Contractors who build and repair huts, masts and avalanche fences on slopes without roads now wait days for a helicopter to bring a few hundred kilograms of timber, cement or steel. They need an electric multirotor cargo drone that two people can bring on a trailer, set up in a small clearing and fly by remote control. It carries the load on a sling and lets it go on command. People work near the drop point, so one failed motor or battery pack must not bring the aircraft down out of control.

The contractors already own chargers and packs: 24 cells, 88.8 V, 80 Ah, 30 kg, 350 × 200 × 260 mm. The aircraft must use these, in any number. Their slings end in a steel ring of 16 mm wire.

The maker is a small aircraft workshop. It has no budget for moulds or stamping tools, and its few fitters do all the assembly.

| Need | Target or limit |
|---|---|
| Load on the sling | 300 kg |
| Flight time with that load | 15 min |
| Battery power in loaded hover | 110 kW |
| Mass ready to fly, without load | 270 kg at most |
| Width over the turning rotors | 7 m at most |
| Width on the trailer, propellers off | 2.5 m at most |
| Setting up from the trailer | two people, hand tools, 30 min |
| One motor or one pack lost under full load | controlled landing |
| Sling swing | 30° each way |
| Touchdown without load, all on one side, level ground | 2 g |
| Weather | −10 to 35 °C, steady rain |
| Volume | 40 a year |
| Parts and labour, without packs | 90,000 euros |

---

**What has to be lifted**

The load is 300 kg and the aircraft may weigh 270 kg. My mass estimate comes to 310 kg: 120 kg of packs, 14 kg of cables and 176 kg for the rest. I therefore size everything for 610 kg, or 5,980 N, and report the excess.

At 110 kW, 15 minutes take 27.5 kWh. A pack holds 88.8 × 80 = 7.1 kWh, so four packs give 28.4 kWh. A fifth would add reserve, but also 30 kg to an aircraft that is already too heavy.

**Twelve rotors on six arms**

Six single rotors of 2.2 m would fit in 7 m and hover on less power, but a dead motor would leave its arm without lift. Twelve single rotors in the same width could be only 1.28 m across. They would sweep 15.4 m² and need twelve folding arms. Six coaxial pairs give every motor a partner with half as many joints.

The propellers are bought carbon ones, 73 × 24 inch, 1,854 mm across. Six discs sweep 16.2 m², so the ideal hover power is 5,980^1.5 / √(2 × 1.225 × 16.2) = 73 kW. The 110 kW limit then asks for two thirds efficiency overall. Larger discs would help, but 2.2 m rotors need arms that fold to about 2.7 m on this hinge, too wide for the trailer. Rotor axes stand 2,057.5 mm from the centre, and neighbouring tips pass about 190 mm apart.

The pods lean 2.5° to alternate sides. Thrust differences between neighbours then help to turn the aircraft, which slow, heavy rotors do poorly by torque alone.

**Motors against what they must turn**

Each motor takes 110 / 12 = 9.2 kW. At an estimated 1,400 rpm and 90% efficiency that is 9,200 × 0.9 / 147 = 56 N m. The bought outrunner kit gives 50 N m lasting and 80 N m peak, so full-load hover runs it above its lasting rating. It drives the propeller directly; a gearbox would add twelve more things to fail.

If one motor stops, its partner can rise to 80 / 56 = 1.4 times its own share. With the opposite pair trimmed to match, the other four pairs carry (6 − 1.4) / 4 = 1.15 times theirs, about 64 N m. That is enough for a landing only if the motors can hold such torque until touchdown.

The cold decides how the rotor is joined. Between 20 and −10 °C the 163 mm aluminium cap shrinks 163 × 11e-6 × 30 = 0.05 mm more than its steel magnet ring. The ring is therefore bonded and keyed with three pins.

The propellers come off for the trailer. Four bolts and a nut on each would make 60 fasteners at every set-up. Instead, four 8 mm pins fixed in the hub carry the torque, 80 / (4 × 0.027) = 740 N each at the peak, and one M12 nut with a nylon patch holds the propeller on. A nut that runs on by hand is replaced.

**An arm that folds sideways**

Folding down fails: the rotor axis is 1,188 mm from the hinge and the arm plane only 730 mm above the ground. Folding up leaves a heavy pod overhead that falls if someone lets go. I stand the hinge 10.5° off upright, so each arm swings 131° sideways and slightly up, over the next root and into a clip on the next corner. Less than a quarter of the thrust acts in the folding direction. Folded, the aircraft measures about 2.2 m across.

In flight a threaded collar carries the bending: it draws the arm against a face 912 mm from the centre. The net lift of a pod, about 810 N, acts 1.146 m further out and puts 0.93 kN m on that face. A full ring face would need about 46 kN to stay shut. Relieving its middle leaves one pad above and one below, which need 27 kN. With both motors at 80 N m, which larger ones must not pass, a pod's net lift grows from 997 − 187 = 810 N to 997 × 80 / 56 − 187 = 1,237 N and asks for 27 × 1,237 / 810 = 41 kN. At 400 N m the greased collar would give only 27 to 40 kN, so it is tightened to 610 N m, which gives 41 to 61 kN. Two people do this with a 1.2 m spanner that has two opposite pins. A bolted flange would be as strong, but means several bolts an arm at each set-up. A sprung pawl stops the collar from backing off.

The tube is bought carbon, 80 × 74 mm, with about 66 MPa of bending at its inner end in hover.

**A frame without moulds**

A moulded carbon shell would be lighter, but the price aim and 40 aircraft a year do not pay for its moulds. The frame is aluminium: six spars cut as trusses from 16 mm 7075 plate, milled 6061 corner blocks, and box beams of 100 × 30 × 3 mm. Plates are laser-cut, and profiles are milled from one side where possible. This choice costs mass.

Lift bends the spars upward, so their top chords push inward and their bottom chords pull outward. The tops butt against a hub ring; the bottoms are dowelled to a star plate that also carries the hook. Plate of 12 mm would leave only 2 mm of spar on either side of an 8 mm dowel; 16 mm leaves 4 mm, for under 2 kg more. Each chord carries about 810 × 1.9 / 0.103 = 15 kN in hover.

A central stack of packs would fill the place that hook and busbars need. The packs hang in four side bays instead, where straps release them. They end within 650 mm of the centre; the rotor tips come no closer than about 1,130 mm.

**Letting go of 300 kg**

A plain hook that opens under load needs a large actuator. Here the ring, of 16 mm wire in a 22 mm throat, rests on a pivoted jaw, 24 mm from its pin, while a latch holds the tip about 101 mm away. The latch sees 2,950 × 24 / 101 = 700 N. Even at a dry friction of 0.63 it needs 700 × 0.63 × 0.052 = 23 N m, which the cam turns into about 4 N m at the servo. The servo gives 8 N m. The load then swings the jaw open, and a polyurethane ring catches it.

Two crossed pins let the hook swing 30° each way; the upper pin measures the load.

**Landing gear**

The load is down before the aircraft lands. At 2 g on one skid, each leg takes 310 × 9.81 × 2 / 2 = 3.0 kN. The legs are 45 mm square tube, 2.5 mm thick, leaning 13.5° outward. Even without help from the cross rail, the weakest drilled section sees about 115 MPa.

**Current, heat and rain**

Loaded hover draws about 1,250 A. Four packs give 312 A each, three give 417 A, and each has a 630 A fuse. Two copper rings in separate insulating tubs distribute the current. Each motor has its own 250 A fuse and pair of 25 mm² cables inside the arm. A spiral guard leads them across the fold, and three loose turns in the tube supply the slack.

A controller sheds 96 W in hover. Its finned 6061 housing sits in the rotor wash, and its lid, leads and plug are sealed. Printed nylon makes covers, tubs and clips, which have awkward shapes and small numbers.

**Building and servicing it**

Spars, corner blocks and root sleeves are joined first and stood on the belly plate. Star and beams close the frame; landing gear, hook, fuses and trays follow. Finished arms are pinned on and wired to the minus busbar, then to the plus one, before the deck closes the bay. Avionics are fitted before propellers go on. The collar's bronze half rings can be renewed on the arm.

**Check against the brief**

- Load 300 kg: the hook's jaw holds it, with 700 N × 77 mm / 734 mm³ = 73 MPa against some 345 MPa for soft 420 steel. Flight with it needs the larger motors named under weather, then a test.
- Flight time: missed in practice. 320 Ah / 1,250 A gives 15.4 minutes to empty packs, or 12 with a fifth kept back. With that reserve, 15 minutes allow 28.4 × 0.8 / 0.25 = 91 kW. As power goes with weight^1.5, that lifts 610 × (91 / 111)^(2/3) = 534 kg, or a load of about 220 kg at most.
- Hover power: 1,250 × 88.8 = 111 kW, missed by 1 kW on this estimate. About 4 kg must come off; to be tested.
- Mass: missed, about 310 kg against 270 kg. The metal frame and large rotors cause it.
- Rotor width: met, 5.97 m.
- Trailer width: met, about 2.2 m.
- Set-up: to be tested, and doubtful. Twelve propellers take one nut each, but six collars need about nine turns and 610 N m each. If a timed trial passes 30 minutes, they need a quicker lock.
- Motor or pack lost: missed for a lost motor until its partner is one that holds 80 N m to touchdown. Thrust and packs suffice on paper; to be tested. The four busier arm joints then need about 32 kN from collars that should give 41 to 61 kN.
- Sling swing: met, 30° on both pins.
- Touchdown: to be tested. The legs hold by calculation, at 115 MPa against about 240 MPa for 6061-T6. Each leg mount takes 3.0 × 0.156 = 0.47 kN m, about 87 MPa at the root of its tongue. Its plate is still to be calculated; the fit of the mounts in the thin tubes is not proved, and may ask for longer tongues. A stone midway under a skid bends it from about 1.8 kN, so the skid needs a stronger tube for stony ground.
- Weather: missed at 35 °C, as hover needs 56 N m from a 50 N m motor. It needs a larger, heavier motor that lasts above 56 N m at 35 °C, and motor and controller must both hold 80 N m until touchdown. Cold and rain are to be tested.
- Volume: not shown, as the fitters' hours have yet to be counted for 40 a year. It needs no moulds or stamping tools. The pod bracket does need an extrusion die of its own, and the rain cover a spinning mandrel; the maker has yet to agree to both.
- Price: not costed, so 90,000 euros is open. Parts and labour must be priced before release, larger motors and contactors included.

Three more weak spots remain. The pads of an arm joint may begin to open if its collar gives less than it should. A trial joint must show that 610 N m gives at least 41 kN, and that the root's slotted thread bears the 61 kN it gives at the lowest friction. Each star dowel, with 4 mm of spar on either side, wants a proof load. There is no main contactor, so the crew isolates the aircraft by pulling the pack plugs. Each pack needs a contactor to break the current first. Its place has to be worked out, and a control in which no single fault opens several packs in flight.

The model that follows has neither the larger motors, with controllers to match, nor the contactors. These and the collars' trial joint must be settled before its release. Would you accept an aircraft of 310 kg or more that carries about 220 kg at best for 15 minutes?

design.py (build123d, millimetres) builds the pieces and their assembly, and ends with product, the parts list, where each made piece names the folder of its shop programs. Its other words: bodies: what moves as one, the first standing still; joins: how the copies of a body hold; joints: a tree, each at 0 in the pose drawn; stops: copies that meet at the end of a range; followers: pushed along until they touch; springs: their two ends; cables: drawn only; order: each copy with the way it comes from, and how far; show: about six seconds of the product at work; yearly: how many are made in a year; spec: the ratings, loads, sizes and flows of such a product; drives: what moves each axis; tools: tool points with their payload; balances: it walks, flies, swims or balances; tolerances: datums, sizes and fits that matter, by piece. Part 1 of 5:

FILE: design.py
"""Heavy-lift cargo drone: six folding arms, twelve coaxial rotors, four packs, 300 kg on the hook."""

import functools
import math

from build123d import *


# ---- Layout. An arm's coordinates: x outward from the aircraft's centre, z up from the plane of the arms.
ARM_Z = 730
ROTOR_R = 4115 / 2
POD_ROLL = 2.5  # the pods lean to and fro about their arms, for yaw
RED_ARMS, PACK_SIDES, END_SIDES = (1, 2), (0, 2, 3, 5), (1, 4)  # red marks the nose
UPPER_TURN = (119, 87.5, 1, 60, 117.5, 87.5)
LOWER_TURN = (142.5, 177, 86, 38, 13, 105)
CLEAR = {3: 3.4, 4: 4.5, 5: 5.5, 6: 6.6, 8: 9, 10: 11, 12: 13.5}
CLINCH = {3: (4.2, 6.3, 1.5), 4: (5.4, 7.9, 2), 5: (6.4, 8.7, 2)}  # self-clinching nuts: shank, body, height
PIN_PLAY = 0.02  # over a pin in its reamed hole; dowels are set with retaining compound
PITCH = {3: 0.5, 4: 0.7, 5: 0.8, 6: 1, 8: 1.25, 10: 1.5, 12: 1.75}

# ---- Centre frame
FRAME_H = 100
BEAM_OUT, BEAM_W, BEAM_WALL, BEAM_HALF = 655, 30, 3, 300
BEAM_IN = BEAM_OUT - BEAM_W
BEAM_HOLE, BEAM_SMALL, BEAM_PITCH, BEAM_ROW, BEAM_BLANK = 20, 8, 40, 32, 40
ANVIL_HOLE = 10  # lets the trays' nuts into the beam
BEAM_SCREWS = [(n * BEAM_PITCH, side * BEAM_ROW) for n in (5, 6, 7) for side in (-1, 1)]
BLOCK_R, BLOCK_L, BLOCK_W, BLOCK_FILLET = 765, 85, 96, 8.5
WING_T, WING_END, WING_HOLE, BEAM_FIT = 12, 188, 42, 8.4
WING_WINDOWS = [(216, 0), (262, 0)]
CHEEK_R, CHEEK_W, SLOT_END = 620, 44, 660
SPIGOT_D, SPIGOT_L, SOCKET_L, CABLE_BORE = 76, 72, 75, 50
ROOT_BOLT_R = 745
FIT_HOLE, TAP_DEEP = {8: 8.2, 10: 10.2}, {3: 9, 4: 14, 6: 18, 8: 20}  # close holes for bolts in shear; depths of blind tapped holes
SPAR_T, SPAR_IN, SPAR_OUT, SPAR_CHORD, SPAR_WEB, SPAR_CORNER = 16, 124, 650, 12, 7, 4.2
SPAR_FIRST, SPAR_BAY, SPAR_BAYS = 170, 88, 5
SPAR_BOLT_R, SPAR_BOLT_Z = 634, 37
SPAR_EYES, SPAR_EYE = [(147, -2), (630, 0)], (24, 40)  # windows in its two ends
SPAR_SCREWS, SPAR_TAP = [SPAR_FIRST + n * SPAR_BAY for n in (1, 2, 3)], 16
HUB_OUT, HUB_IN, HUB_T, HUB_END, HUB_PLAY, HUB_SCREW_R = 133, 113, 8, 149, 0.05, 137  # the spars' upper chords butt against this ring, whose ends are milled to fit them
STAR_T, STAR_W, STAR_HUB, STAR_DOWEL_R, STAR_DOWEL = 10, 28, 58, 157, (8, 24)  # their lower chords are dowelled to this star
TAB_L, TAB_PLAY, TAB_LEAD = 30, 0.4, 1
DECK_R, DECK_T, DECK_HOLE, BELLY_HOLE = 398, 2, 180, 80
DECK_TOP = FRAME_H / 2 + DECK_T
PANEL_R, PANEL_T, PANEL_HALF, PANEL_TAB, PANEL_BAY, PANEL_BAYS, PANEL_EDGE, PANEL_WEB = 385, 2.5, 211, 150, 52, 7, 9, 6
PANEL_NOTCH = (20, -20, 40)  # depth, foot and head of the way for the arm's cables
CLIP_BORE, CLIP_WALL, CLIP_W, CLIP_HORN, CLIP_CHIN = 80.6, 13, 28, 16, 68
CLIP_REACH, CLIP_FOOT, CLIP_CORNER = 782, (44, 74, 7), 8  # the reach is along the folded arm, from its hinge
CLIP_SCREWS = [(-30, -27), (-30, 31)]
PAWL_X, PAWL_T, PAWL_W, PAWL_HUB, PAWL_PIN, PAWL_PLAY, PAWL_OPEN, PAWL_FLOOR = 45, 10, 8, 6, 5, 0.3, 55, 58  # the upturned end of the clip's lip is a sprung pawl
PAWL_NOSE, PAWL_HEEL, PAWL_TAIL = (20, 120), (10, 160), (24, -50)  # reach and angle of each
PAWL_SPRING = {"wire": 0.5, "outer": 6, "active_coils": 8, "free_length": 22, "fitted_length": 18}

# ---- Packs
PACK_R, PACK_W, PACK_L, PACK_LOW, PACK_TOP, PACK_EDGE = 520, 200, 350, -100, 160, 22
PACK_PAD, PACK_HANDLE, PACK_BUMP, PACK_FOOT = (74, 134, 25), 42, 4, (34, 28, 36)
PACK_SCREWS, PACK_SCREW = [(-143, 64), (0, 132), (143, 64)], (9, 6, 1.5)  # in each long side of the case; their recess, head and depth
PACK_GROOVE = (42, 3, 1.5, 108)  # in each end: offset, width, depth and top
STRAP_W, STRAP_T, STRAP_Y, STRAP_SCREW_R = 44, 1.5, 100, 375
TRAY_W, TRAY_T, TRAY_BEND, TRAY_IN, TRAY_TOE, TRAY_TOP, PAD_T = 146, 3, 4, 402, 352, 48, 3
TRAY_FLOOR = PACK_LOW - PAD_T
TRAY_SCREWS = [(side * 1.5 * BEAM_PITCH, up * BEAM_ROW) for side in (-1, 1) for up in (-1, 1)]
TRAY_VENT = (11, 12, 7, 22, -68)  # count, pitch, width, length and height of the slots
TRAY_HOLES = [(y, up * BEAM_ROW) for y in (-BEAM_PITCH, 0, BEAM_PITCH) for up in (-1, 1)] + [(side * 1.5 * BEAM_PITCH, 0) for side in (-1, 1)]
PLUG_R, PLUG_SIZE, SOCKET_H, SOCKET_T, LEAD_Y, LEAD_D, LOOP_R, LOOP_TOP = 362, (44, 78, 58), 24, 10, 15, 17, 52, 245
BAY_POSTS, BAY_POST_D = [(PLUG_R, side * 50) for side in (-1, 1)], 10  # they hang each tray's toe on the deck, which lies on the lattice panel

# ---- Landing gear. A leg's coordinates: z up the leg from the skid's axis, x outboard.
SKID_X, SKID_D, SKID_WALL, SKID_HALF, SKID_BEND, SKID_RISE, SKID_TIP = 520, 38, 2.5, 715, 95, 60, 60
LEG_R, LEG_LEAN, LEG_W, LEG_WALL, LEG_LOW = 730, 13.5, 45, 2.5, 34
LEG_Y = LEG_R * math.sin(math.radians(60))
LEG_HOLE, LEG_PITCH, RAIL_AT = 16, 38, 352
LEG_HOLES = [RAIL_AT + n * LEG_PITCH for n in range(-7, 7) if n]
TONGUE_W, TONGUE_L, TONGUE_SCREW, RELIEF_R = 39.7, 44, 26, 5.5
MOUNT_L, MOUNT_T, MOUNT_SCREW = 94, 12, 38
LEG_TOP = (ARM_Z - FRAME_H / 2 - MOUNT_T - SKID_D / 2) / math.cos(math.radians(LEG_LEAN))
FOOT_W, FOOT_LOW, SADDLE_PLAY = 50, -9, 0.5
RAIL_Z = SKID_D / 2 + RAIL_AT * math.cos(math.radians(LEG_LEAN)) - LEG_W / 2 * math.sin(math.radians(LEG_LEAN))
RAIL_HALF = SKID_X - RAIL_AT * math.sin(math.radians(LEG_LEAN)) - LEG_W / 2 * math.cos(math.radians(LEG_LEAN))
RAIL_HOLES = [n * LEG_PITCH for n in range(-9, 10)]
RAIL_PLUG_L, RAIL_SCREW = 42, 30

# ---- Arm coupling
TUBE_D, TUBE_BORE = 80, 74
ROOT_D, ROOT_BORE, FLANGE_D, CONE_R, FLANGE_FROM, FLANGE_TO, FLANGE_FLAT = 88, 66, 120, 845, 858, 884, 54
NOSE_BORE, NOSE_FROM = 80, 803
LOOM_SEAT, LOOM_R, LOOM_T, LOOM_D, LOOM_END = 72, 775, 12, 30, 1100  # a rubber bush holds the spiral guard that leads the cables across the fold
THREAD_D, THREAD_P, THREAD_RELIEF, RELIEF_D, JOINT_R, HEAD_D, HEAD_PLAY = 94, 3, 6, 90, 912, 90.5, 0.3  # the thread is anodised and greased
THRUST_D, THRUST_BORE, THRUST_T, THRUST_SPLIT = 89.6, 80.4, 2, 1  # the collar bears on two greased bronze half rings, which can be renewed on the arm
FACE_RELIEF = (66, 0.5)  # width and depth of a level cut across the joint face, which leaves a pad above and one below
# The pads stay shut under the 930 N m of loaded hover from 27 kN on, and with both motors at 80 N m from 41 kN on. 610 N m on the greased collar give 41 to 61 kN, at a friction of 0.15 to 0.1
SPANNER_HOLES, SPANNER_R, SPANNER_D, SPANNER_DEEP = 4, 899, 8, 4.5  # for a spanner with two opposite pins; 610 N m put just under 6 kN on each
HINGE_R, HINGE_Z, HINGE_D, EAR_W, EAR_FLOOR = 870, 46, 10, 50, 37
HINGE_TILT, FOLD, PARK = 10.5, 131, 60  # each arm swings sideways and a little up, into the clip on the next corner, its propellers at PARK to it
LINK_W, LINK_PLAY, LINK_EYE, LINK_LOW, LINK_TOP, LINK_END, BUSH_D, BUSH_L = 32, 0.2, 10.5, 26, 42, 946, 12, 12
SLOT_FROM, SLOT_TO = 852, 953
LINK_PINS, LINK_PIN_Z, LINK_PIN_D, FLATS_END = (919, 939), 33, 6, 950
TUBE_FROM, LINER_D, LINER_L, TUBE_PIN_R, TUBE_PIN_D, TUBE_PIN_L = 965, 73.7, 120, 977, 4, 8
LINER_TAPER, LINER_MOUTH = 90, 70  # the liner thins as the tube takes over its load
SHOULDER_R = TUBE_FROM - THRUST_T
COLLAR_FROM, COLLAR_TO, COLLAR_D, COLLAR_RING, RING_TO, THREAD_TO, LIP_BORE = 886, 993, 100, 110, 908, 911, 80.8  # tight, it has 2 mm left to take up
FLUTES, FLUTE_D, FLUTE_DEEP, FLUTE_FROM = 12, 20, 1.5, 921
COLLAR_TURNS = 12  # the collar is then off its thread and the arm can fold
SEAL_R, SEAL_CORD, SEAL_GROOVE = 987, 2.5, (84.2, 3.4)  # an O-ring that wipes the tube and keeps the loosened collar where it is put
NOTCHES, NOTCH_W, NOTCH_DEEP = 36, 6, 5  # a pawl under the arm clicks over these as the collar is tightened, and bars its way back
CATCH_R, CATCH_D, CATCH_L, CATCH_NOSE, CATCH_OUT, CATCH_PLAY = 52, 8, 12, 5.4, 4.5, 0.1
CATCH_FLAT, KNOB_Z, KNOB_D, KNOB_L, KNOB_SLOT = 3.5, -6.5, 4, 6, 4.2  # the thumb draws the pawl back by a shoulder screw
CATCH_SPRING = {"wire": 0.7, "outer": 7.5, "active_coils": 6, "free_length": 17, "fitted_length": 12}
CATCH_HOLE = CATCH_L + CATCH_SPRING["fitted_length"]

# ---- Pod. Its coordinates: x outward, z along the rotor axis.
POD_FROM, POD_TO, POD_W, POD_H, POD_FLANGE, POD_WAIST, POD_CORE, POD_WEB = -100, 80, 124, 110, 12, 89, 79.4, 3
POD_VOID, POD_SKIN = 42, 6  # between the motor screws each flange is hollow
POD_SCALLOP = (-6, 120, 46)  # middle, length and floor of the cuts that let the rotors' wash pass behind each controller
POD_BORE, TUBE_END, POD_BOLT_X, WINDOW_X, WINDOW, POCKET_R = 80.4, 20, -70, 47, (28, 44), 8.5
POD_POCKETS, POCKET_DEEP = [(-70, 50, 80), (61, 32, 66)], 8  # middle, length and width of the pockets that lighten each flange
CAP_W, CAP_T, CAP_EDGE, CAP_WALL, CAP_SINK, CAP_PANEL, BADGE_D = 100, 15, 8, 2.5, 3, (70, 78, 3), 46
CAP_SCREWS = [(a * 41, b * 48) for a in (-1, 1) for b in (-1, 1)]
CAP_VENTS, CAP_VENT_PITCH, CAP_VENT, CAP_VENT_Z, CAP_VENT_LEAN = 3, 22, (18, 3), 5, 10  # slanted slots in both sides of the cover

# ---- Motor. Its coordinates
PILOT_D, PILOT_H, BASE_D, BASE_T, HUB_D, BASE_H = 60, 3, 120, 8, 60, 84
BASE_SQUARE, BASE_CORNER = 80, 9
PILOT_SEAT = (PILOT_D + 0.04, PILOT_H + 1)
BASE_SCREWS = [(a * 31, b * 31) for a in (-1, 1) for b in (-1, 1)]
BEARING_D, BEARING_BORE, BEARING_W, BEARING_RING, SHOULDER_D = 52, 25, 15, 33.6, 46
BEARING_Z, BEARING_BOND = (3, BASE_H - BEARING_W), 0.03  # the outer rings are bonded, as the warm aluminium would let go of them
STACK_FROM, STACK_H, STATOR_D, STATOR_BORE, SLOTS, POLES, AIR_GAP = 34, 40, 155, 116, 36, 42, 0.5
WHEEL_LIP, WHEEL_TO, WHEEL_SLOT, WHEEL_ARC, KEY_D, KEY_R = 3, 56, 23, 50, 10, 60.5
BELL_D, BELL_BORE, BELL_FROM, BELL_TO, BELL_BOND = 168, 163, 22, 93, 0.08  # the steel ring is bonded with epoxy, as the cold aluminium would let go of it
BELL_PINS, BELL_PIN_D, BELL_PIN_L, BELL_PIN_Z = 3, 3, 10, 89.5  # they key the magnet ring to the cap, in holes that are reamed through both
BELL_CAP = (86, 95)
VENTS, VENT_IN, VENT_OUT, VENT_SPOKE, VENT_CORNER = 6, 39, 77.5, 8, 7  # a key reaches the four motor screws through them
ROTOR_HUB_D, ROTOR_HUB_TOP, HUB_HOLE = 74, 123.5, 18
PROP_PIN, PROP_SEAT = (8, 40), 15  # four pins stand in the hub and carry the torque; the shaft's nut alone holds the propeller on
SHAFT_HEAD, SHAFT_BORE, SHAFT_HOLLOW, PROP_PILOT, NUT_M = (32, 4), 16, 110, 20, 12
SHAFT_PLAY = 0.03  # the cap slips on and is bonded, so that no pressing force goes through the bearings
LEAD_OUT, LEAD_OUT_Z, LEAD_OUT_ARC = (60.5, 70), (10, 28), (-128, 66)  # the block that holds the phase leads well inside the bell
JOURNAL_D = BEARING_BORE + 0.01  # k5, for the bearings 6205
HOOD_T = 1
HOOD = [(PROP_PILOT / 2 + 3, 0), (39, 0), (46, -11), (92, -21), (96, -27)]  # the inside of the rain cover, from the hub's top
PROP_Z, PROP_HUB, PROP_HUB_D, PROP_PCD, CLAMP_D, CLAMP_T = ROTOR_HUB_TOP + HOOD_T, 20, 78, 54, 76, 6
CLAMP_Z = PROP_Z + PROP_HUB
# radius, leading edge, trailing edge, height of the leading edge, pitch angle, thickness, how square the section is
BLADE = [(0, 41, -41, 0, 0, 18, 1), (25, 41, -41, 0, 0, 18, 1), (50, 41, -41, 0, 0, 18, 0.95), (75, 43, -45, 3, 3, 18, 0.7),
         (100, 46, -58, 7, 9, 18, 0.4), (125, 48, -72, 10, 14, 18, 0.15), (150, 49, -79, 12, 17, 18, 0), (178, 49, -81, 13, 18, 17, 0),
         (210, 48, -81, 13, 18, 16, 0), (250, 47, -79, 13, 17, 15, 0), (300, 46, -77, 13, 16, 14, 0), (360, 44, -74, 12, 14, 13, 0),
         (430, 42, -70, 12, 12, 11, 0), (510, 40, -65, 11, 11, 10, 0), (590, 37, -60, 11, 10, 9, 0), (670, 32, -55, 10, 9, 8, 0),
         (740, 27, -51, 10, 8, 7, 0), (795, 22, -49, 9, 8, 6, 0), (835, 17, -47, 8, 7, 5, 0), (865, 12, -45, 7, 7, 5, 0),
         (888, 5, -43, 6, 7, 4, 0), (905, -3, -41, 5, 6, 3, 0), (918, -13, -39, 4, 6, 2, 0), (927, -27, -37, 2, 6, 1, 0)]
AEROFOIL, CAMBER = [(0, 0, 0), (0, 1, 1.1), (0.45, 1.5, 1.1), (0.9, 0.2, 1.1), (1, 0, 0)], 0.2  # poles of a skin: along the chord, out on the blade, out at the hub

# ---- Speed controller. Its coordinates: x outward, z from the lid to the fins.
ESC_FROM, ESC_TO, ESC_W, ESC_H, ESC_BODY, ESC_LEDGE, ESC_CORNER, LID_T = -92, 78, 104, 36, 86, 17, 20, 2.5
ESC_SCREWS = [(x, side * 47.5) for x in (-78, 66) for side in (-1, 1)]
LID_SCREWS, LID_SINK = [(x, side * 47.5) for x in (-56, 40) for side in (-1, 1)], 6.72  # countersunk for ISO 10642 M3
ROOM_X, ROOM_L, ROOM_W, ROOM_DEEP, ROOM_R = -11, 150, 80, 24, 6.5
REBATE_W, REBATE_DEEP, LID_GASKET_T, LID_GASKET_LIP = 3, 1.4, 2, 2
# A controller sheds 96 W in loaded hover: 34 K in the rotor's wash at worst, and 18 K more at the transistors. At 245 A for seconds these reach 120 C on a day of 35 C
FIN_GAP, FIN_DEEP = 5, 9
FIN_SLOTS = [-70 + 7 * n for n in range(8)] + [21 + 7 * n for n in range(5)]
LAMP_X, LAMP_W, LAMP_FLOOR, LAMP_R = 62, 54, 14, 4.5
BEZEL, BEZEL_Z, BEZEL_SCREWS = (92, 14, 1.5), 7.5, (-39, 0, 39)
AMBER_Y, AMBER_SIZE, AMBER_DEEP, AMBER_T, AMBER_HOLE, AMBER_PLAY = 20, (30, 38), 1.5, 2, 6, 0.15
PHASE_X, PHASE_Y, PHASE_D, PHASE_Z, PHASE_SOCKET, PHASE_PIN = (-40, -8, 24), 30, 8, 9, (11, 13, 19.5), 14  # the leads end in pins that plug into sockets on the board
ESC_BOARD_X, ESC_BOARD, BOARD_T, GAP_PAD_T, BOARD_CORNER = -12, (144, 77), 2, 0.5, 5
ESC_BOARD_SCREWS = [(x, side * 33.5) for x in (-79, 55) for side in (-1, 1)]
BOARD_FACE, FET_H = ROOM_DEEP - BOARD_T, 2.3
PAD_SEAT, PAD_PLAY, BOARD_LAND = 0.4, 0.3, 4  # the board is screwed onto four lands, and squeezes its pad by a fifth
LEAD_HOLE, LEAD_SEAL = 12, (12.8, 7.6, 14, 1.5)  # each lead has a seal of its own, whose 2.6 mm wall is squeezed to 2: outside, bore, rim and lip
LEAD_BAY, LEAD_FACE = 88, 46.5  # the ledges are cut back, so that rain runs off the seals
LEAD_WALL = LEAD_FACE - ROOM_W / 2
CAPACITOR_AT, CAPACITOR_SIZE, TAB_X, TAB_Y, TAB_SIZE = (-19, -6), (102, 56, 17), -76, 11, (8, 16, 1)
PRESSER_X, PRESSER = -17, (94, 32, 4)  # foam between capacitor and transistors, by which the lid presses the board's middle on its pad
INLET, INLET_NOSE, INLET_OUT, INLET_WELL, INLET_PLUG = (28, 44), (20, 36), 14, (16, 32, 10), (24, 40, 30)  # the plug for power and signals, put on from inside the pod
POWER_D, POWER_Y, POWER_Z, SIGNAL_D, ARM_SIGNAL_D, TAP_D = 9.5, 13.5, 11, 4, 5, 7
BUNDLE, BUNDLE_SIGNAL = 4.9, 10.6  # where the cables lie in the spiral guard
COIL_FROM, COIL_PITCH, COIL_R, COIL_TURNS = 1200, 230, 30, 3  # the slack of an arm's cables

# ---- Centre cover and what lies under it
COVER_AF, COVER_SKIRT, COVER_TOP_AF, COVER_H, COVER_WALL, GASKET_T, GASKET_W = 332, 26, 132, 108, 2.5, 2, 22
COVER_SCREW_R, COVER_WELL, COVER_SEAT = 155, 10, 6
GASKET_FREE, COVER_STOP = 3, 9  # the foam is squeezed until four stops round the screws meet the deck
DAMPER_XY, DAMPER_D, DAMPER_H = 72, 15, 15  # 0.57 kg on four of 0.7 N/mm swing at 11 Hz, under a third of the blades' 38 to 54 Hz
SHELF_AF, SHELF_T = 220, 2
SHELF_TOP = DECK_TOP + DAMPER_H + SHELF_T
FLIGHT_BOARD, FLIGHT_SCREW, STANDOFF_H = (148, 96), (69, 43), 8
SHELF_WAY, RADIO_Y = (63, 128, 14), 90  # the way for the cables: place, length, width
KEY_WAY = (84, 14, 24)  # the same for the key switch's cables
ANTENNA_R, ANTENNA_D, ANTENNA_H, ANTENNA_Z = 588, 56, 24, 84  # the RTK antenna for the heading stands above the front beam, far from the heavy currents
MAST_H, MAST_PLATE_T = 40, 1.5  # the one for the position stands in the top of the plastic cover, nearly level with the packs
POST_AF, POST_THREAD, POST_NECK = 5.5, 6, 0.75  # the M3 standoffs under board and antenna plate
PERCH_T, PERCH_BEND, PERCH_W, PERCH_IN, PERCH_LOW = 2, 2, 136, 558, 22
PERCH_SLEEVE = (9.5, 6.5, BEAM_W - BEAM_WALL)  # stands in the beam round each of the perch's bolts, so that they don't crush it
SWITCH_Z, SWITCH_D, SWITCH_FLAT, SWITCH_L, SWITCH_BEZEL, SWITCH_NUT, SWITCH_LOCK, SWITCH_PLAY = 63, 16, 7, 34, (20, 4), (19, 4), (12, 16), 0.2  # the arming key switch
WHIP_R, WHIP_Y, WHIP_FOOT, WHIP_D, WHIP_L, WHIP_NECK, COAX_D = 362, 85, (18, 24, 24), 10, 150, (8, 10), 3  # a radio antenna hangs under each end of the belly, 95 mm lower than the packs
BUS_D, BUS_BORE, BUS_T, BUS_SCREW_R, BUS_FIX = 190, 116, 4, 78, (68, 15)
TUB_IN, TUB_OUT, TUB_H, TUB_WALL, TUB_SEAT, TUB_SCREW_R, TUB_BOSS, TUB_LID_T = 55, 119, 36, 2.5, 15, 48.5, 12, 3  # each busbar lies in a tub of its own
NUT_BOSS, NUT_POCKET, FIX_BOSS, FIX_PILOT, DRAIN = 21, (13.4, 9.5), 10, 3.5, 4
BUS_Z = [level * TUB_H + TUB_SEAT - FRAME_H / 2 for level in range(2)]  # minus, plus
LUG_T, LUG_AXIS, LUG_END = 4, 7, 36
FUSE_R, FUSE_SIZE, FUSE_Y, CONVERTER_R, CONVERTER_SIZE, UNIT_EAR = 240, (100, 40, 64), 24, 300, (70, 110, 34), 10
ARM_FUSE_R, ARM_FUSE_Y, ARM_FUSE_SIZE, ARM_FUSE_SCREW = 214, 32, (84, 26, 56), 30
TAP_FUSE_R, TAP_FUSE_SIZE = 195, (50, 22, 56)
RADAR_R, RADAR_SIZE, CAMERA_R, CAMERA_SIZE = 345, (56, 76, 20), 345, (44, 50, 46)
BELLY_WINDOW, HOOK_WAY, GROMMET = (315, 50, 110, 54), (140, 36), (30, 24, 37, 2.2)  # radius, offset, length, width; the way for the hook's cables; its hole, bore, rim and lip
PORT_PITCH, SIDE_PORT_Y, PEG_INSET, PEG_D = 14, 18, 4.7, 3
PORTS = {"front": ["arm 4", "pack 2", "arm 3", "antenna 1", "supply 1", "camera", "arm 2", "pack 1", "arm 1"],
         "rear": ["pack 3", "arm 5", "radar", "supply 2", "load cell", "servo", "antenna 2", "arm 6", "pack 4"]}

# ---- Cargo hook. Its coordinates: x along the jaw, y up
SWING, SHIM_GAP, SHIM_T = 30, 0.6, 0.5  # it hangs in a cardan; a steel shim on each side of both pins takes the side load, and leaves 0.2 of end play
ROLL_Y, CELL_D, CELL_HEAD, KEEPER_AT, KEEPER_T = 40, 12, (18, 14), (10, 8.5), 3
CROSS_L, CROSS_HEAD, CROSS_LOW, ROLL_BUSH = 24, 13, -12, (14, 20)
YOKE_TOP, YOKE_L, YOKE_W, YOKE_T, YOKE_SCREW = 74, 92, 30, 10, 36
SIDE_T, HOOK_GAP, HOOK_PLAY, HOOK_CORNER, GRIND_STOCK = 8, 14, 0.4, 4.2, 0.1
THROAT_W, THROAT_TOP, JAW_SEAT = 22, -46, -70  # for a sling ring of 16 mm wire
JAW_AT, JAW_HUB, JAW_BELLY, JAW_TIP, JAW_OPEN, JAW_LIFT, HEEL_R, HEEL_W, JAW_DOWEL = (-24, -80), 13, -88, 79.5, 75, 1, 50, 14, 10
BUFFER_D, BUFFER_BORE, BUFFER_T = 40, 9.9, 12  # polyurethane of 95 Shore A, tight on the dowel and with room to bulge: it catches the jaw that a released load flings open
LATCH_AT, LATCH_HUB, LATCH_W, LATCH_OPEN, LATCH_TAIL, LATCH_LEVER = (78, -30), 12, 10, 17, (34, -27), (152, -40)
SEAR_X, SEAR_Y, LATCH_LEG, LATCH_LOW = 74, -82, 84, -100
CAM_AT, CAM_R, CAM_LIFT, CAM_TURN, CAM_PIN, CAM_BUSH_L = (40, -14), 12, 4, 180, (4, 20), 8
SPACER_X, HOOK_BOLTS = (16, 60), [(22, -59), (55, -59)]
LATCH_SPRING, LATCH_SPRING_X = {"wire": 1, "outer": 10, "active_coils": 8, "free_length": 34, "fitted_length": 26}, 42
SERVO_AT, SERVO_SIZE, SERVO_FLANGE = (40, -20), (44, 56, 50), 4
HOOK_W, JAW_T, HOOK_Z = HOOK_GAP + 2 * SIDE_T, HOOK_GAP - HOOK_PLAY, -DECK_TOP - STAR_T - YOKE_TOP

LOW = (Align.CENTER, Align.CENTER, Align.MIN)
HIGH = (Align.CENTER, Align.CENTER, Align.MAX)


def polar(r, angle):
    return r * math.cos(math.radians(angle)), r * math.sin(math.radians(angle))


def turned(x, y, angle):
    c, s = polar(1, angle)
    return x * c - y * s, x * s + y * c


def facing(origin, normal):
    """The place of a screw or hole whose head looks along normal."""
    return Plane(origin, z_dir=normal).location


def ring_of(points):
    """A half section (radius, z), to be revolved about z."""
    with BuildSketch(Plane.XZ) as half:
        Polygon(*points, align=None)
    return half.sketch


def lattice(first, bay, bays, height, web, corner, rows=1):
    """The windows between crossed braces, along x."""
    high = height / rows
    with BuildSketch() as braces:
        with Locations((first + bays * bay / 2, 0)), GridLocations(bay, high, bays, rows):
            for way in (-1, 1):
                Rectangle(math.hypot(bay, high) + web, web, rotation=way * math.degrees(math.atan2(high, bay)))
    with BuildSketch() as windows:
        with Locations((first + bays * bay / 2, 0)):
            Rectangle(bays * bay, height)
        add(braces.sketch, mode=Mode.SUBTRACT)
        fillet(windows.vertices(), corner)
    return windows.sketch


def near(shapes, points, within=0.01):
    return [s for s in shapes if any(math.dist((s.X, s.Y), p) < within for p in points)]


# The fold. HINGE leans an arm's coordinates so that the hinge lies toward z; STOWED lies on the folded tube, in the next arm's coordinates
HINGE = Rot(HINGE_TILT - 90, 0, 0)
STOWED = Rot(0, 0, -60) * HINGE * Pos(HINGE_R, 0, HINGE_Z) * Rot(0, -FOLD, 0) * Pos(CLIP_REACH, 0, -HINGE_Z)
CLIP_AT = (STOWED.position.X, STOWED.position.Y)
CLIP_TURN = math.degrees(math.atan2(Plane(STOWED).x_dir.Y, Plane(STOWED).x_dir.X)) - 90


# ======== Centre frame
def wing_point(depth, along):
    """A point at that depth behind a beam's inner face, in the corner block's coordinates."""
    x, y = turned(BEAM_IN - depth, -along, 30)
    return x - BLOCK_R, y


def block_outline():
    slope = math.tan(math.radians(30))
    root = (BEAM_IN / math.cos(math.radians(30)) - BLOCK_W / 2 * slope - BLOCK_R, BLOCK_W / 2)
    back = (-BLOCK_L, ((BEAM_IN - WING_T) / math.cos(math.radians(30)) - BLOCK_R + BLOCK_L) / slope)
    neck = (-BLOCK_L, CHEEK_W / 2)
    half = [(0, BLOCK_W / 2), root, wing_point(0, WING_END), wing_point(WING_T, WING_END), back, neck, (CHEEK_R - BLOCK_R, CHEEK_W / 2)]
    both = lambda points: [*points, *[(x, -y) for x, y in reversed(points)]]
    with BuildSketch() as outline:
        Polygon(*both(half), align=None)
        fillet(near(outline.vertices(), both([root, back, neck])), BLOCK_FILLET)
        fillet(near(outline.vertices(), both([half[0], half[2], half[3], half[6]])), 4)
    return outline.sketch


def block_slot():
    with BuildSketch() as slot:
        with Locations((SLOT_END - BLOCK_R - 30, 0)):
            SlotOverall(60, SPAR_T + 0.2)
    return slot.sketch


BLOCK_LEG_HOLES = [(LEG_R - BLOCK_R + x, y) for x, y in (polar(MOUNT_SCREW, a) for a in (60, 120, 240, 300))]
BLOCK_CLIP_HOLES = [(CLIP_AT[0] - BLOCK_R + x, CLIP_AT[1] + y) for x, y in (turned(*p, CLIP_TURN) for p in CLIP_SCREWS)]


def wing_holes(places):
    """Mouth and outward direction of holes in both wings."""
    return [((wing_point(0, s)[0], side * wing_point(0, s)[1], z), (*polar(1, side * 30), 0)) for side in (-1, 1) for s, z in places]


def make_corner_block():
    with BuildPart() as block:
        extrude(block_outline(), FRAME_H / 2, both=True)
        extrude(block_slot(), FRAME_H / 2, both=True, mode=Mode.SUBTRACT)
        with Locations(Plane.YZ):
            Hole(SPIGOT_D / 2, SOCKET_L)
            Hole(CABLE_BORE / 2)
            Cone(SPIGOT_D / 2, SPIGOT_D / 2 + 1, 1, align=HIGH, mode=Mode.SUBTRACT)
        with Locations(facing((ROOT_BOLT_R - BLOCK_R, 0, 0), (0, 1, 0))):
            Hole(8 / 2)
        with Locations(*[facing((SPAR_BOLT_R - BLOCK_R, 0, up * SPAR_BOLT_Z), (0, 1, 0)) for up in (-1, 1)]):
            Cylinder(FIT_HOLE[10] / 2, CHEEK_W / 2, align=LOW, mode=Mode.SUBTRACT)
            Cylinder(10 / 2, CHEEK_W / 2, align=HIGH, mode=Mode.SUBTRACT)
        for places, d in ((BEAM_SCREWS, 8), (WING_WINDOWS, WING_HOLE)):
            with Locations(*[facing(*hole) for hole in wing_holes(places)]):
                Cylinder(d / 2, WING_T + 1, align=HIGH, mode=Mode.SUBTRACT)
        with Locations(*[(x, y, -FRAME_H / 2) for x, y in BLOCK_LEG_HOLES]):
            Hole(8 / 2, TAP_DEEP[8])
        with Locations(*[(x, y, FRAME_H / 2) for x, y in BLOCK_CLIP_HOLES]):
            Hole(6 / 2, TAP_DEEP[6])
    return block.part


BEAM_ENDS = [(side * s, z) for s, z in BEAM_SCREWS for side in (-1, 1)]
BEAM_HOLES = [(n * BEAM_PITCH, up * BEAM_ROW) for n in range(-4, 5) for up in (-1, 1)] + [(x, 0) for n in range(-7, 7) if abs(x := (n + 0.5) * BEAM_PITCH) > BEAM_BLANK]
BEAM_SMALLS = [p for p in [((n + 0.5) * BEAM_PITCH, up * BEAM_ROW) for n in range(-6, 6) for up in (-1, 1)] + [(n * BEAM_PITCH, 0) for n in range(-6, 7)]
               if p not in TRAY_SCREWS and abs(p[0]) > BEAM_BLANK]


def make_beam():
    """Along x, its inner face on z = 0, its ends mitred to the corner blocks."""
    reach = BEAM_HALF + BEAM_W * math.tan(math.radians(30))
    with BuildPart() as beam:
        with BuildSketch(Plane.YZ):
            with Locations((0, BEAM_W / 2)):
                RectangleRounded(FRAME_H, BEAM_W, 2)
                Rectangle(FRAME_H - 2 * BEAM_WALL, BEAM_W - 2 * BEAM_WALL, mode=Mode.SUBTRACT)
        extrude(amount=reach, both=True)
        with BuildSketch(Plane.XZ):
            Polygon((-BEAM_HALF, 0), (BEAM_HALF, 0), (reach, BEAM_W), (-reach, BEAM_W), align=None)
        extrude(amount=FRAME_H, both=True, mode=Mode.INTERSECT)
        for places, d in ((BEAM_HOLES, BEAM_HOLE), (BEAM_SMALLS, BEAM_SMALL), (BEAM_ENDS, BEAM_FIT), (TRAY_SCREWS, CLINCH[5][0])):
            with Locations(*places):
                Hole(d / 2)
        with Locations(*[(x, y, BEAM_W) for x, y in BEAM_ENDS]):
            Hole(BEAM_HOLE / 2, BEAM_W / 2)
        with Locations(*TRAY_SCREWS):
            Hole(ANVIL_HOLE / 2, BEAM_W / 2)
    return beam.part


def spar_outline():
    """The notch at its inner end takes the hub ring, with a relief for the cutter."""
    floor = FRAME_H / 2 - HUB_T
    with BuildSketch() as outline:
        with Locations(((SPAR_IN + SPAR_OUT) / 2, 0)):
            RectangleRounded(SPAR_OUT - SPAR_IN, FRAME_H, 3)
        with Locations((HUB_END, floor)):
            Rectangle(HUB_END, HUB_T, align=(Align.MAX, Align.MIN), mode=Mode.SUBTRACT)
        with Locations((HUB_END - SPAR_CORNER, floor)):
            Circle(SPAR_CORNER, mode=Mode.SUBTRACT)
        with Locations(*SPAR_EYES):
            RectangleRounded(*SPAR_EYE, 2 * SPAR_CORNER, mode=Mode.SUBTRACT)
        add(lattice(SPAR_FIRST, SPAR_BAY, SPAR_BAYS, FRAME_H - 2 * SPAR_CHORD, SPAR_WEB, SPAR_CORNER), mode=Mode.SUBTRACT)
    return outline.sketch


SPAR_TAPS = [((x, up * FRAME_H / 2, 0), up, SPAR_TAP) for x in SPAR_SCREWS for up in (-1, 1)] + [((HUB_SCREW_R, FRAME_H / 2 - HUB_T, 0), 1, SPAR_TAP), ((HUB_SCREW_R, -FRAME_H / 2, 0), -1, TAP_DEEP[8])]


def make_spar():
    with BuildPart() as spar:
        extrude(spar_outline(), SPAR_T / 2, both=True)
        with Locations(*[(SPAR_BOLT_R, up * SPAR_BOLT_Z) for up in (-1, 1)]):
            Hole(FIT_HOLE[10] / 2)
        for mouth, up, depth in SPAR_TAPS:
            with Locations(facing(mouth, (0, up, 0))):
                Hole(6 / 2, depth)
        with Locations(facing((STAR_DOWEL_R, -FRAME_H / 2, 0), (0, -1, 0))):
            Hole((STAR_DOWEL[0] + PIN_PLAY) / 2, SPAR_TAP)
    return spar.part


def hub_outline():
    with BuildSketch() as opening:
        RegularPolygon(HUB_IN, 6, major_radius=False)
        fillet(opening.vertices(), 20)
    with BuildSketch() as ring:
        RegularPolygon(HUB_OUT, 6, major_radius=False)
        RegularPolygon(HUB_END - HUB_PLAY, 6, major_radius=False, rotation=30, mode=Mode.INTERSECT)
        add(opening.sketch, mode=Mode.SUBTRACT)
    return ring.sketch


def make_hub_ring():
    with BuildPart() as ring:
        extrude(hub_outline(), HUB_T)
        with PolarLocations(HUB_SCREW_R, 6):
            Hole(CLEAR[6] / 2)
    return ring.part


def panel_outline():
    depth, foot, head = PANEL_NOTCH
    with BuildSketch() as panel:
        RectangleRounded(2 * PANEL_HALF, FRAME_H, 2)
        with GridLocations(2 * PANEL_TAB, 0, 2, 1):
            Rectangle(TAB_L, FRAME_H + 2 * DECK_T)
        chamfer([v for v in panel.vertices() if abs(v.Y) > FRAME_H / 2 + TAB_LEAD], TAB_LEAD)
        with Locations(*[(side * PANEL_HALF, (foot + head) / 2) for side in (-1, 1)]):
            RectangleRounded(2 * depth, head - foot, 6, mode=Mode.SUBTRACT)
        add(lattice(-PANEL_BAYS * PANEL_BAY / 2, PANEL_BAY, PANEL_BAYS, FRAME_H - 2 * PANEL_EDGE, PANEL_WEB, 1.5, rows=2), mode=Mode.SUBTRACT)
    return panel.sketch


def make_lattice_panel():
    with BuildPart() as panel:
        extrude(panel_outline(), PANEL_T)
    return panel.part


def on_arms(points):
    return [turned(*p, 60 * k) for k in range(6) for p in points]


def on_sides(points, sides):
    return [turned(*p, 60 * k + 30) for k in sides for p in points]


def ears(r, size, y=0):
    """The two fixing holes of a boxed unit, beyond its longer ends."""
    return [(r + side * (size[0] + UNIT_EAR) / 2, y) if size[0] > size[1] else (r, y + side * (size[1] + UNIT_EAR) / 2) for side in (-1, 1)]


def plate_outline():
    """What deck and belly plate share: the hexagon, the slots for the tabs and the holes over spars and posts."""
    with BuildSketch() as plate:
        RegularPolygon(DECK_R, 6, major_radius=False)
        fillet(plate.vertices(), 20)
        with PolarLocations(PANEL_R + PANEL_T / 2, 6, 30):
            with GridLocations(0, 2 * PANEL_TAB, 1, 2):
                Rectangle(PANEL_T + TAB_PLAY, TAB_L + TAB_PLAY, mode=Mode.SUBTRACT)
        with Locations(*on_arms([(x, 0) for x in (HUB_SCREW_R, *SPAR_SCREWS)])):
            Circle(CLEAR[6] / 2, mode=Mode.SUBTRACT)
        with Locations(*on_sides(BAY_POSTS, PACK_SIDES)):
            Circle(CLEAR[5] / 2, mode=Mode.SUBTRACT)
    return plate.sketch


COVER_SCREWS = [polar(COVER_SCREW_R, 45 + 90 * n) for n in range(4)]
DAMPERS = [(a * DAMPER_XY, b * DAMPER_XY) for a in (-1, 1) for b in (-1, 1)]
DECK_NUTS = {4: COVER_SCREWS + DAMPERS}
STRAP_SCREWS = [(STRAP_SCREW_R, side * STRAP_Y) for side in (-1, 1)]
UNIT_SCREWS = on_sides(ears(FUSE_R, FUSE_SIZE, FUSE_Y), PACK_SIDES) + on_sides(ears(CONVERTER_R, CONVERTER_SIZE) + ears(TAP_FUSE_R, TAP_FUSE_SIZE), END_SIDES)
SENSOR_SCREWS = on_sides(ears(CAMERA_R, CAMERA_SIZE), END_SIDES[:1]) + on_sides(ears(RADAR_R, RADAR_SIZE), END_SIDES[1:]) + on_sides(ears(WHIP_R, WHIP_FOOT, WHIP_Y), END_SIDES)
BELLY_NUTS = {4: UNIT_SCREWS + SENSOR_SCREWS, 5: on_sides(STRAP_SCREWS, PACK_SIDES)}
ARM_FUSE_SCREWS = on_arms([(ARM_FUSE_R + end * ARM_FUSE_SCREW, side * ARM_FUSE_Y) for side in (-1, 1) for end in (-1, 1)])
TUB_SCREWS = [polar(TUB_SCREW_R, 90 + 120 * n) for n in range(3)]


def deck_outline():
    with BuildSketch() as deck:
        add(plate_outline())
        Circle(DECK_HOLE / 2, mode=Mode.SUBTRACT)
        with Locations(*[Rot(0, 0, 60 * k + 30) * Pos(PLUG_R, 0) for k in PACK_SIDES]):
            RectangleRounded(PLUG_SIZE[0] + 1, PLUG_SIZE[1] + 5, 6, mode=Mode.SUBTRACT)
    return deck.sketch


def belly_outline():
    place, offset, length, width = BELLY_WINDOW
    with BuildSketch() as belly:
        add(plate_outline())
        Circle(BELLY_HOLE / 2, mode=Mode.SUBTRACT)
        for places, d in ((on_sides([HOOK_WAY], END_SIDES[1:]), GROMMET[0]), (ARM_FUSE_SCREWS, CLEAR[4]), (TUB_SCREWS, CLEAR[5]), (on_arms([(STAR_DOWEL_R, 0)]), BEAM_FIT),
                          (on_sides([(WHIP_R, WHIP_Y)], END_SIDES), CLEAR[WHIP_NECK[0]])):
            with Locations(*places):
                Circle(d / 2, mode=Mode.SUBTRACT)
        with PolarLocations(0, 6):
            with Locations(*[(place, side * offset) for side in (-1, 1)]):
                SlotOverall(length, width, mode=Mode.SUBTRACT)  # air for the power bay, and ways for the cables
    return belly.sketch


def nut_plate(outline, nuts, thickness):
    with BuildPart() as plate:
        extrude(outline, thickness)
        for d, places in nuts.items():
            with Locations(*places):
                Hole(CLINCH[d][0] / 2)
    return plate.part


def make_deck():
    return nut_plate(deck_outline(), DECK_NUTS, DECK_T)


def make_belly_plate():
    return nut_plate(belly_outline(), BELLY_NUTS, DECK_T)


CLIP_PLANE = Plane(Rot(0, 0, -CLIP_TURN) * Pos(-CLIP_AT[0], -CLIP_AT[1], -FRAME_H / 2) * STOWED * Plane((0, 0, 0), x_dir=(0, 0, -1), z_dir=(-1, 0, 0)).location)
CLIP_MIDDLE = (CLIP_BORE + CLIP_WALL) / 2


PAWL_AT = (PAWL_X, -CLIP_MIDDLE)


def on_pawl(reach, angle, aside=0):
    x, y = turned(reach, aside, angle)
    return PAWL_AT[0] + x, PAWL_AT[1] + y


PAWL_SEAT = (on_pawl(*PAWL_HEEL)[0], on_pawl(*PAWL_HEEL)[1] - PAWL_W / 2 - PAWL_SPRING["fitted_length"])


def clip_outline():
    """A C round the folded tube, which comes in along -x between horn and lip; the chin under the lip holds the pawl's spring."""
    middle, (length, _, high) = CLIP_MIDDLE, CLIP_FOOT
    back, front = (CLIP_PLANE.to_local_coords(Vector(CLIP_SCREWS[0][0] + side * length / 2, 0, high)) for side in (-1, 1))
    with BuildSketch() as side:
        SlotArc(CenterArc((0, 0), middle, 90, 180, mode=Mode.PRIVATE), CLIP_WALL)
        for reach, y in ((CLIP_HORN, middle), (PAWL_X + PAWL_W / 2, -middle)):
            SlotCenterPoint((reach / 2, y), (reach, y), CLIP_WALL)
        Polygon((back.X, back.Y), (back.X, back.Y - high), (front.X, front.Y - high), (0, -middle), polar(middle, 195), align=None)
        Polygon((0, -middle), (PAWL_SEAT[0] - PAWL_HUB, -CLIP_CHIN), (PAWL_X, -CLIP_CHIN), (PAWL_X + PAWL_W, -PAWL_FLOOR - PAWL_HUB), (PAWL_X + PAWL_W, -middle), align=None)
        Circle(CLIP_BORE / 2, mode=Mode.SUBTRACT)
        fillet([v for v in side.vertices() if abs(math.hypot(v.X, v.Y) - middle - CLIP_WALL / 2) < 0.01 and v.X < -middle / 2 and v.Y < -1], 7)
    return side.sketch


def pawl_slot():
    """Its floor stops the nose when that lies down, and the tail when the nose stands."""
    nose = [on_pawl(PAWL_NOSE[0] + more, PAWL_NOSE[1] + PAWL_OPEN, PAWL_W / 2) for more in (PAWL_HUB, -PAWL_W / 2)]
    tail = [on_pawl(reach, PAWL_TAIL[1], -PAWL_W / 2) for reach in (PAWL_TAIL[0] / 2, 2 * PAWL_TAIL[0])]
    with BuildSketch() as slot:
        Polygon((nose[0][0], -CLIP_BORE / 4), *nose, (nose[1][0], -PAWL_FLOOR), *tail, (tail[1][0], -CLIP_BORE / 4), align=None)
    return slot.sketch


def clip_foot():
    with BuildSketch() as foot:
        with Locations((CLIP_SCREWS[0][0], (CLIP_SCREWS[0][1] + CLIP_SCREWS[1][1]) / 2)):
            RectangleRounded(*CLIP_FOOT[:2], CLIP_CORNER)
    return foot.sketch


def make_stowage_clip():
    with BuildPart() as clip:
        extrude(CLIP_PLANE * clip_outline(), CLIP_W / 2, both=True)
        split(bisect_by=Plane.XY)
        extrude(clip_foot(), CLIP_FOOT[2])
        extrude(CLIP_PLANE * pawl_slot(), PAWL_T / 2 + PAWL_PLAY, both=True, mode=Mode.SUBTRACT)
        with Locations(*CLIP_SCREWS):
            Hole(CLEAR[6] / 2)
        with Locations(CLIP_PLANE.location * Pos(*PAWL_AT)):
            Hole((PAWL_PIN + PAWL_PLAY / 2) / 2)
        with Locations(CLIP_PLANE.location * facing((*PAWL_SEAT, 0), (0, 1, 0))):
            Cylinder(PAWL_SPRING["outer"] / 2 + PAWL_PLAY, PAWL_SPRING["fitted_length"], align=LOW, mode=Mode.SUBTRACT)
    return clip.part


def make_clip_pawl():
    """The tube presses the nose down on its way in. Its way back stands the nose, past centre, on its stop: 200 N m put 340 N on it. A finger lifts the tail to free it."""
    with BuildPart() as pawl:
        with BuildSketch():
            with Locations(PAWL_AT):
                Circle(PAWL_HUB)
            for reach, angle in (PAWL_NOSE, PAWL_HEEL, PAWL_TAIL):
                SlotCenterPoint(on_pawl(reach / 2, angle), on_pawl(reach, angle), PAWL_W)
            with Locations(PAWL_SEAT):
                Rectangle(PAWL_SPRING["outer"] + 2 * PAWL_PLAY, PAWL_SPRING["fitted_length"], align=(Align.CENTER, Align.MIN), mode=Mode.SUBTRACT)
        extrude(amount=PAWL_T / 2, both=True)
        with Locations(PAWL_AT):
            Hole((PAWL_PIN + PAWL_PLAY) / 2)
    return pawl.part


def make_pawl_spring():
    return make_spring(PAWL_SPRING)

# ======== Packs. A side's coordinates: x outward, y along the beam.
def make_pack_tray():
    line = [(BEAM_OUT, TRAY_TOP), (BEAM_OUT, TRAY_FLOOR), (TRAY_IN + TRAY_T, TRAY_FLOOR), (TRAY_IN + TRAY_T, -DECK_TOP), (TRAY_TOE, -DECK_TOP)]
    back = [(TRAY_TOE, -DECK_TOP - TRAY_T), (TRAY_IN, -DECK_TOP - TRAY_T), (TRAY_IN, TRAY_FLOOR - TRAY_T), (BEAM_OUT + TRAY_T, TRAY_FLOOR - TRAY_T), (BEAM_OUT + TRAY_T, TRAY_TOP)]
    count, pitch, width, length, height = TRAY_VENT
    with BuildSketch() as section:
        Polygon(*line, *back, align=None)
        fillet(near(section.vertices(), [line[1], line[2], back[1]]), TRAY_BEND)
        fillet(near(section.vertices(), [line[3], back[2], back[3]]), TRAY_BEND + TRAY_T)
    with BuildPart() as tray:
        extrude(Plane.XZ * section.sketch, TRAY_W / 2, both=True)
        with BuildSketch(Plane.YZ.offset(BEAM_OUT)):
            with Locations(*TRAY_SCREWS):
                Circle(CLEAR[5] / 2)
            with Locations(*TRAY_HOLES):
                Circle(BEAM_HOLE / 2)
            with Locations((0, height)):
                with GridLocations(pitch, 0, count, 1):
                    SlotOverall(length, width, rotation=90)
        extrude(amount=TRAY_T, mode=Mode.SUBTRACT)
        with Locations(*BAY_POSTS):
            Hole(CLEAR[5] / 2)
    return tray.part


def make_pack_pad():
    with BuildPart() as pad:
        with BuildSketch():
            RectangleRounded(PACK_W - 10, TRAY_W - 6, 8)
        extrude(amount=PAD_T)
    return pad.part


def pack_shell(grow):
    with BuildPart() as shell:
        with BuildSketch(Plane.XY.offset(PACK_LOW)) as plan:
            Rectangle(PACK_W + 2 * grow, PACK_L + 2 * grow)
            chamfer(plan.vertices(), PACK_EDGE)
        extrude(amount=PACK_TOP - PACK_LOW + grow)
        with BuildSketch(Plane.XZ) as end:
            with Locations((0, (PACK_TOP + PACK_LOW + grow) / 2)):
                Rectangle(PACK_W + 2 * grow, PACK_TOP - PACK_LOW + grow)
            fillet(end.vertices().group_by(Axis.Y)[-1], PACK_EDGE)
        extrude(amount=PACK_L, both=True, mode=Mode.INTERSECT)
    return shell.part


def pack_corners():
    """The room that the bumpers take at the pack's +y end."""
    x, z, r = PACK_PAD
    with BuildPart() as room:
        with BuildSketch(Plane.XZ.offset(-PACK_L / 2 + 34)):
            with Locations((-x, z), (x, z)):
                Circle(r)
            with Locations(*[(side * (PACK_W / 4 + STRAP_W / 2 + 4), PACK_TOP) for side in (-1, 1)]):
                Rectangle(PACK_W / 2, 14)
        extrude(amount=-50)
    return room.part


def pack_heel(side):
    """The room that a foot takes at the pack's +y end."""
    wide, long, high = PACK_FOOT
    with BuildPart() as room:
        with Locations((side * PACK_W / 2, PACK_L / 2, PACK_LOW)):
            Box(2 * wide, 2 * long, high, align=LOW)
    return room.part


def make_pack():
    (recess, head, sunk), (aside, wide, deep, top) = PACK_SCREW, PACK_GROOVE
    with BuildPart() as pack:
        add(pack_shell(0))
        with PolarLocations(0, 2):
            for room in (pack_corners(), pack_heel(-1), pack_heel(1)):
                add(room, mode=Mode.SUBTRACT)
        with Locations(*[facing((side * PACK_W / 2, y, z), (side, 0, 0)) for side in (-1, 1) for y, z in PACK_SCREWS]):
            Cylinder(recess / 2, sunk, align=HIGH, mode=Mode.SUBTRACT)
            Cylinder(head / 2, sunk, align=HIGH)
        with Locations((0, 0, PACK_LOW)), GridLocations(2 * aside, PACK_L, 2, 2):
            Box(wide, 2 * deep, top - PACK_LOW, align=LOW, mode=Mode.SUBTRACT)
        with Locations((0, 0, PACK_TOP)):
            Box(STRAP_W + 2, PACK_L, STRAP_T, align=HIGH, mode=Mode.SUBTRACT)
    return pack.part


def make_pack_foot(side):
    with BuildPart() as foot:
        add(pack_shell(PACK_BUMP))
        add(pack_heel(side), mode=Mode.INTERSECT)
    return foot.part


def make_pack_bumper():
    with BuildPart() as bumper:
        add(pack_shell(PACK_BUMP))
        add(pack_corners(), mode=Mode.INTERSECT)
        with BuildSketch(Plane.XY.offset(PACK_TOP + 2)) as bar:
            with Locations((PACK_HANDLE, PACK_L / 2 - 16)):
                Circle(5)
        revolve(axis=Axis((0, 0, PACK_TOP + 2), (0, -1, 0)), revolution_arc=180)
    return bumper.part


def make_girth_strap():
    """Round the pack from end to end and under its tray."""
    top, half, under = PACK_TOP - STRAP_T, PACK_L / 2, TRAY_FLOOR - TRAY_T
    with BuildSketch() as inside:
        Polygon((half, top), (-half, top), (-half, PACK_LOW), (-TRAY_W / 2, under), (TRAY_W / 2, under), (half, PACK_LOW), align=None)
    with BuildPart() as strap:
        with BuildSketch(Plane.YZ):
            add(offset(inside.sketch, STRAP_T, mode=Mode.PRIVATE))
            add(inside.sketch, mode=Mode.SUBTRACT)
        extrude(amount=STRAP_W / 2, both=True)
        with Locations(*[(0, side * (half + STRAP_T + 3), 92) for side in (-1, 1)]):
            Box(STRAP_W + 8, 8, 30)  # buckles
    return strap.part


def make_pack_strap():
    """From its screw under the belly plate over the pack, to a sewn eye round the beam."""
    top, t = FRAME_H / 2, STRAP_T
    rim = [(DECK_R + 1.2 * t, -DECK_TOP), (BEAM_OUT, -DECK_TOP), (BEAM_OUT, top)]
    arcs = [(PACK_R + side * (PACK_W / 2 - PACK_EDGE), PACK_TOP - PACK_EDGE) for side in (1, -1)]
    touch = []
    for (x, z), (px, pz), way in ((arcs[0], rim[2], 1), (arcs[1], rim[0], -1)):
        angle = math.degrees(math.atan2(pz - z, px - x) + way * math.acos(PACK_EDGE / math.hypot(px - x, pz - z)))
        touch.append((x + polar(PACK_EDGE, angle)[0], z + polar(PACK_EDGE, angle)[1]))
    with BuildSketch() as inside:
        with BuildLine():
            Polyline(touch[1], rim[0], (BEAM_IN - t, -DECK_TOP), (BEAM_IN - t, -top), (BEAM_OUT, -top), rim[2], touch[0])
            RadiusArc(touch[0], (arcs[0][0], PACK_TOP), -PACK_EDGE)
            Line((arcs[0][0], PACK_TOP), (arcs[1][0], PACK_TOP))
            RadiusArc((arcs[1][0], PACK_TOP), touch[1], -PACK_EDGE)
        make_face()
    with BuildPart() as strap:
        with BuildSketch(Plane.XZ):
            add(offset(inside.sketch, t, kind=Kind.INTERSECTION, mode=Mode.PRIVATE))
            add(inside.sketch, mode=Mode.SUBTRACT)
            with Locations(((rim[0][0] + BEAM_IN) / 2 + t, -DECK_TOP - t)):
                Rectangle(BEAM_IN - rim[0][0] + 2 * t, 2 * t, mode=Mode.SUBTRACT)
            with Locations(((BEAM_IN + BEAM_OUT) / 2, 0)):
                Rectangle(BEAM_W + 2 * t, FRAME_H + 2 * t)
                Rectangle(BEAM_W, FRAME_H, mode=Mode.SUBTRACT)
            Polygon((TRAY_TOE, -DECK_TOP), (TRAY_TOE, -DECK_TOP - t), (rim[0][0], -DECK_TOP - t), (rim[0][0], -DECK_TOP + t), (DECK_R + t / 2, -DECK_TOP + t), (DECK_R + t / 2, -DECK_TOP), align=None)
        extrude(amount=STRAP_W / 2, both=True)
        with Locations((STRAP_SCREW_R, 0, -DECK_TOP)):
            Hole(CLEAR[5] / 2, t + 1)
        run = Vector(touch[1][0] - rim[0][0], 0, touch[1][1] - rim[0][1])
        with Locations(Plane(Vector(rim[0][0], 0, rim[0][1]) + 0.8 * run, x_dir=(0, 1, 0), z_dir=run)):
            Box(STRAP_W + 8, 8, 30, align=(Align.CENTER, Align.MIN, Align.CENTER))  # the cam buckle that tightens it and lets the pack out
    return strap.part


def make_pack_socket():
    """Its body rises through the deck, whose top is z = 0; its flange lies between deck and posts."""
    with BuildPart() as socket:
        with BuildSketch(Plane.XY.offset(-DECK_T)):
            RectangleRounded(PLUG_SIZE[0], 2 * BAY_POSTS[1][1] + 16, 6)
        extrude(amount=-SOCKET_T)
        with BuildSketch(Plane.XY.offset(-DECK_T)):
            RectangleRounded(PLUG_SIZE[0], PLUG_SIZE[1] + 4, 6)
        extrude(amount=SOCKET_H + DECK_T)
        with BuildSketch(Plane.XY.offset(8)) as well:
            Rectangle(PLUG_SIZE[0] - 8, PLUG_SIZE[1] - 4)
            chamfer(well.vertices().sort_by(Axis.X)[-2:], 6)  # keyed
        extrude(amount=SOCKET_H, mode=Mode.SUBTRACT)
        with Locations(*[(0, y) for _, y in BAY_POSTS]):
            Hole(CLEAR[5] / 2)
    return socket.part


def make_pack_plug():
    with BuildPart() as plug:
        with BuildSketch(Plane.XY.offset(8)) as nose:
            Rectangle(PLUG_SIZE[0] - 8, PLUG_SIZE[1] - 4)
            chamfer(nose.vertices().sort_by(Axis.X)[-2:], 6)
        extrude(amount=SOCKET_H - 8)
        with BuildSketch(Plane.XY.offset(SOCKET_H)):
            RectangleRounded(*PLUG_SIZE[:2], 8)
        extrude(amount=PLUG_SIZE[2])
        chamfer(plug.edges().group_by(Axis.Z)[-1], 5)
        with Locations(*[(side * PLUG_SIZE[0] / 2, 0, SOCKET_H + 12 + 9 * n) for side in (-1, 1) for n in range(4)]):
            Box(3, PLUG_SIZE[1] - 20, 4, mode=Mode.SUBTRACT)  # grip
    return plug.part


# ======== Landing gear
def leg_section():
    with BuildSketch() as section:
        RectangleRounded(LEG_W, LEG_W, 2)
        Rectangle(LEG_W - 2 * LEG_WALL, LEG_W - 2 * LEG_WALL, mode=Mode.SUBTRACT)
    return section.sketch


LEG_SCREWS = (LEG_LOW + TONGUE_SCREW, LEG_TOP - TONGUE_SCREW)


def make_leg():
    with BuildPart() as leg:
        extrude(Pos(0, 0, LEG_LOW) * leg_section(), LEG_TOP - LEG_LOW + LEG_W)
        split(bisect_by=Plane((0, 0, LEG_TOP), z_dir=(math.sin(math.radians(LEG_LEAN)), 0, math.cos(math.radians(LEG_LEAN)))), keep=Keep.BOTTOM)
        with Locations(*[facing((0, 0, z), way) for z in LEG_HOLES for way in ((1, 0, 0), (0, 1, 0))]):
            Hole(LEG_HOLE / 2)
        with Locations(*[facing((0, 0, z), (0, 1, 0)) for z in LEG_SCREWS]):
            Hole(FIT_HOLE[8] / 2)
        with Locations(facing((0, 0, RAIL_AT), (1, 0, 0))):
            Hole(CLEAR[8] / 2)
            Cylinder(LEG_HOLE / 2, LEG_W, align=LOW, mode=Mode.SUBTRACT)
    return leg.part


def make_cross_rail():
    lean = LEG_W / 2 * math.tan(math.radians(LEG_LEAN))
    with BuildPart() as rail:
        extrude(Plane.YZ * leg_section(), RAIL_HALF + LEG_W, both=True)
        with BuildSketch(Plane.XZ):
            Polygon((-RAIL_HALF - lean, -LEG_W / 2), (RAIL_HALF + lean, -LEG_W / 2), (RAIL_HALF - lean, LEG_W / 2), (-RAIL_HALF + lean, LEG_W / 2), align=None)
        extrude(amount=LEG_W, both=True, mode=Mode.INTERSECT)
        with Locations(*[facing((x, 0, 0), way) for x in RAIL_HOLES for way in ((0, 0, 1), (0, 1, 0))]):
            Hole(LEG_HOLE / 2)
        with Locations(*[facing((side * (RAIL_HALF - RAIL_SCREW), 0, 0), (0, 1, 0)) for side in (-1, 1)]):
            Hole(FIT_HOLE[8] / 2)
    return rail.part


def rail_plug_outline():
    lean = TONGUE_W / 2 * math.tan(math.radians(LEG_LEAN))
    with BuildSketch() as outline:
        Polygon((-RAIL_PLUG_L, -TONGUE_W / 2), (lean, -TONGUE_W / 2), (-lean, TONGUE_W / 2), (-RAIL_PLUG_L, TONGUE_W / 2), align=None)
        chamfer(outline.vertices().group_by(Axis.X)[0], 2)
    return outline.sketch


def make_rail_plug():
    with BuildPart() as plug:
        extrude(rail_plug_outline(), TONGUE_W / 2, both=True)
        with Locations((-RAIL_SCREW, 0)):
            Hole(8 / 2)
        with Locations(facing((0, 0, 0), (*polar(1, LEG_LEAN), 0))):
            Hole(8 / 2, TAP_DEEP[8])
    return plug.part
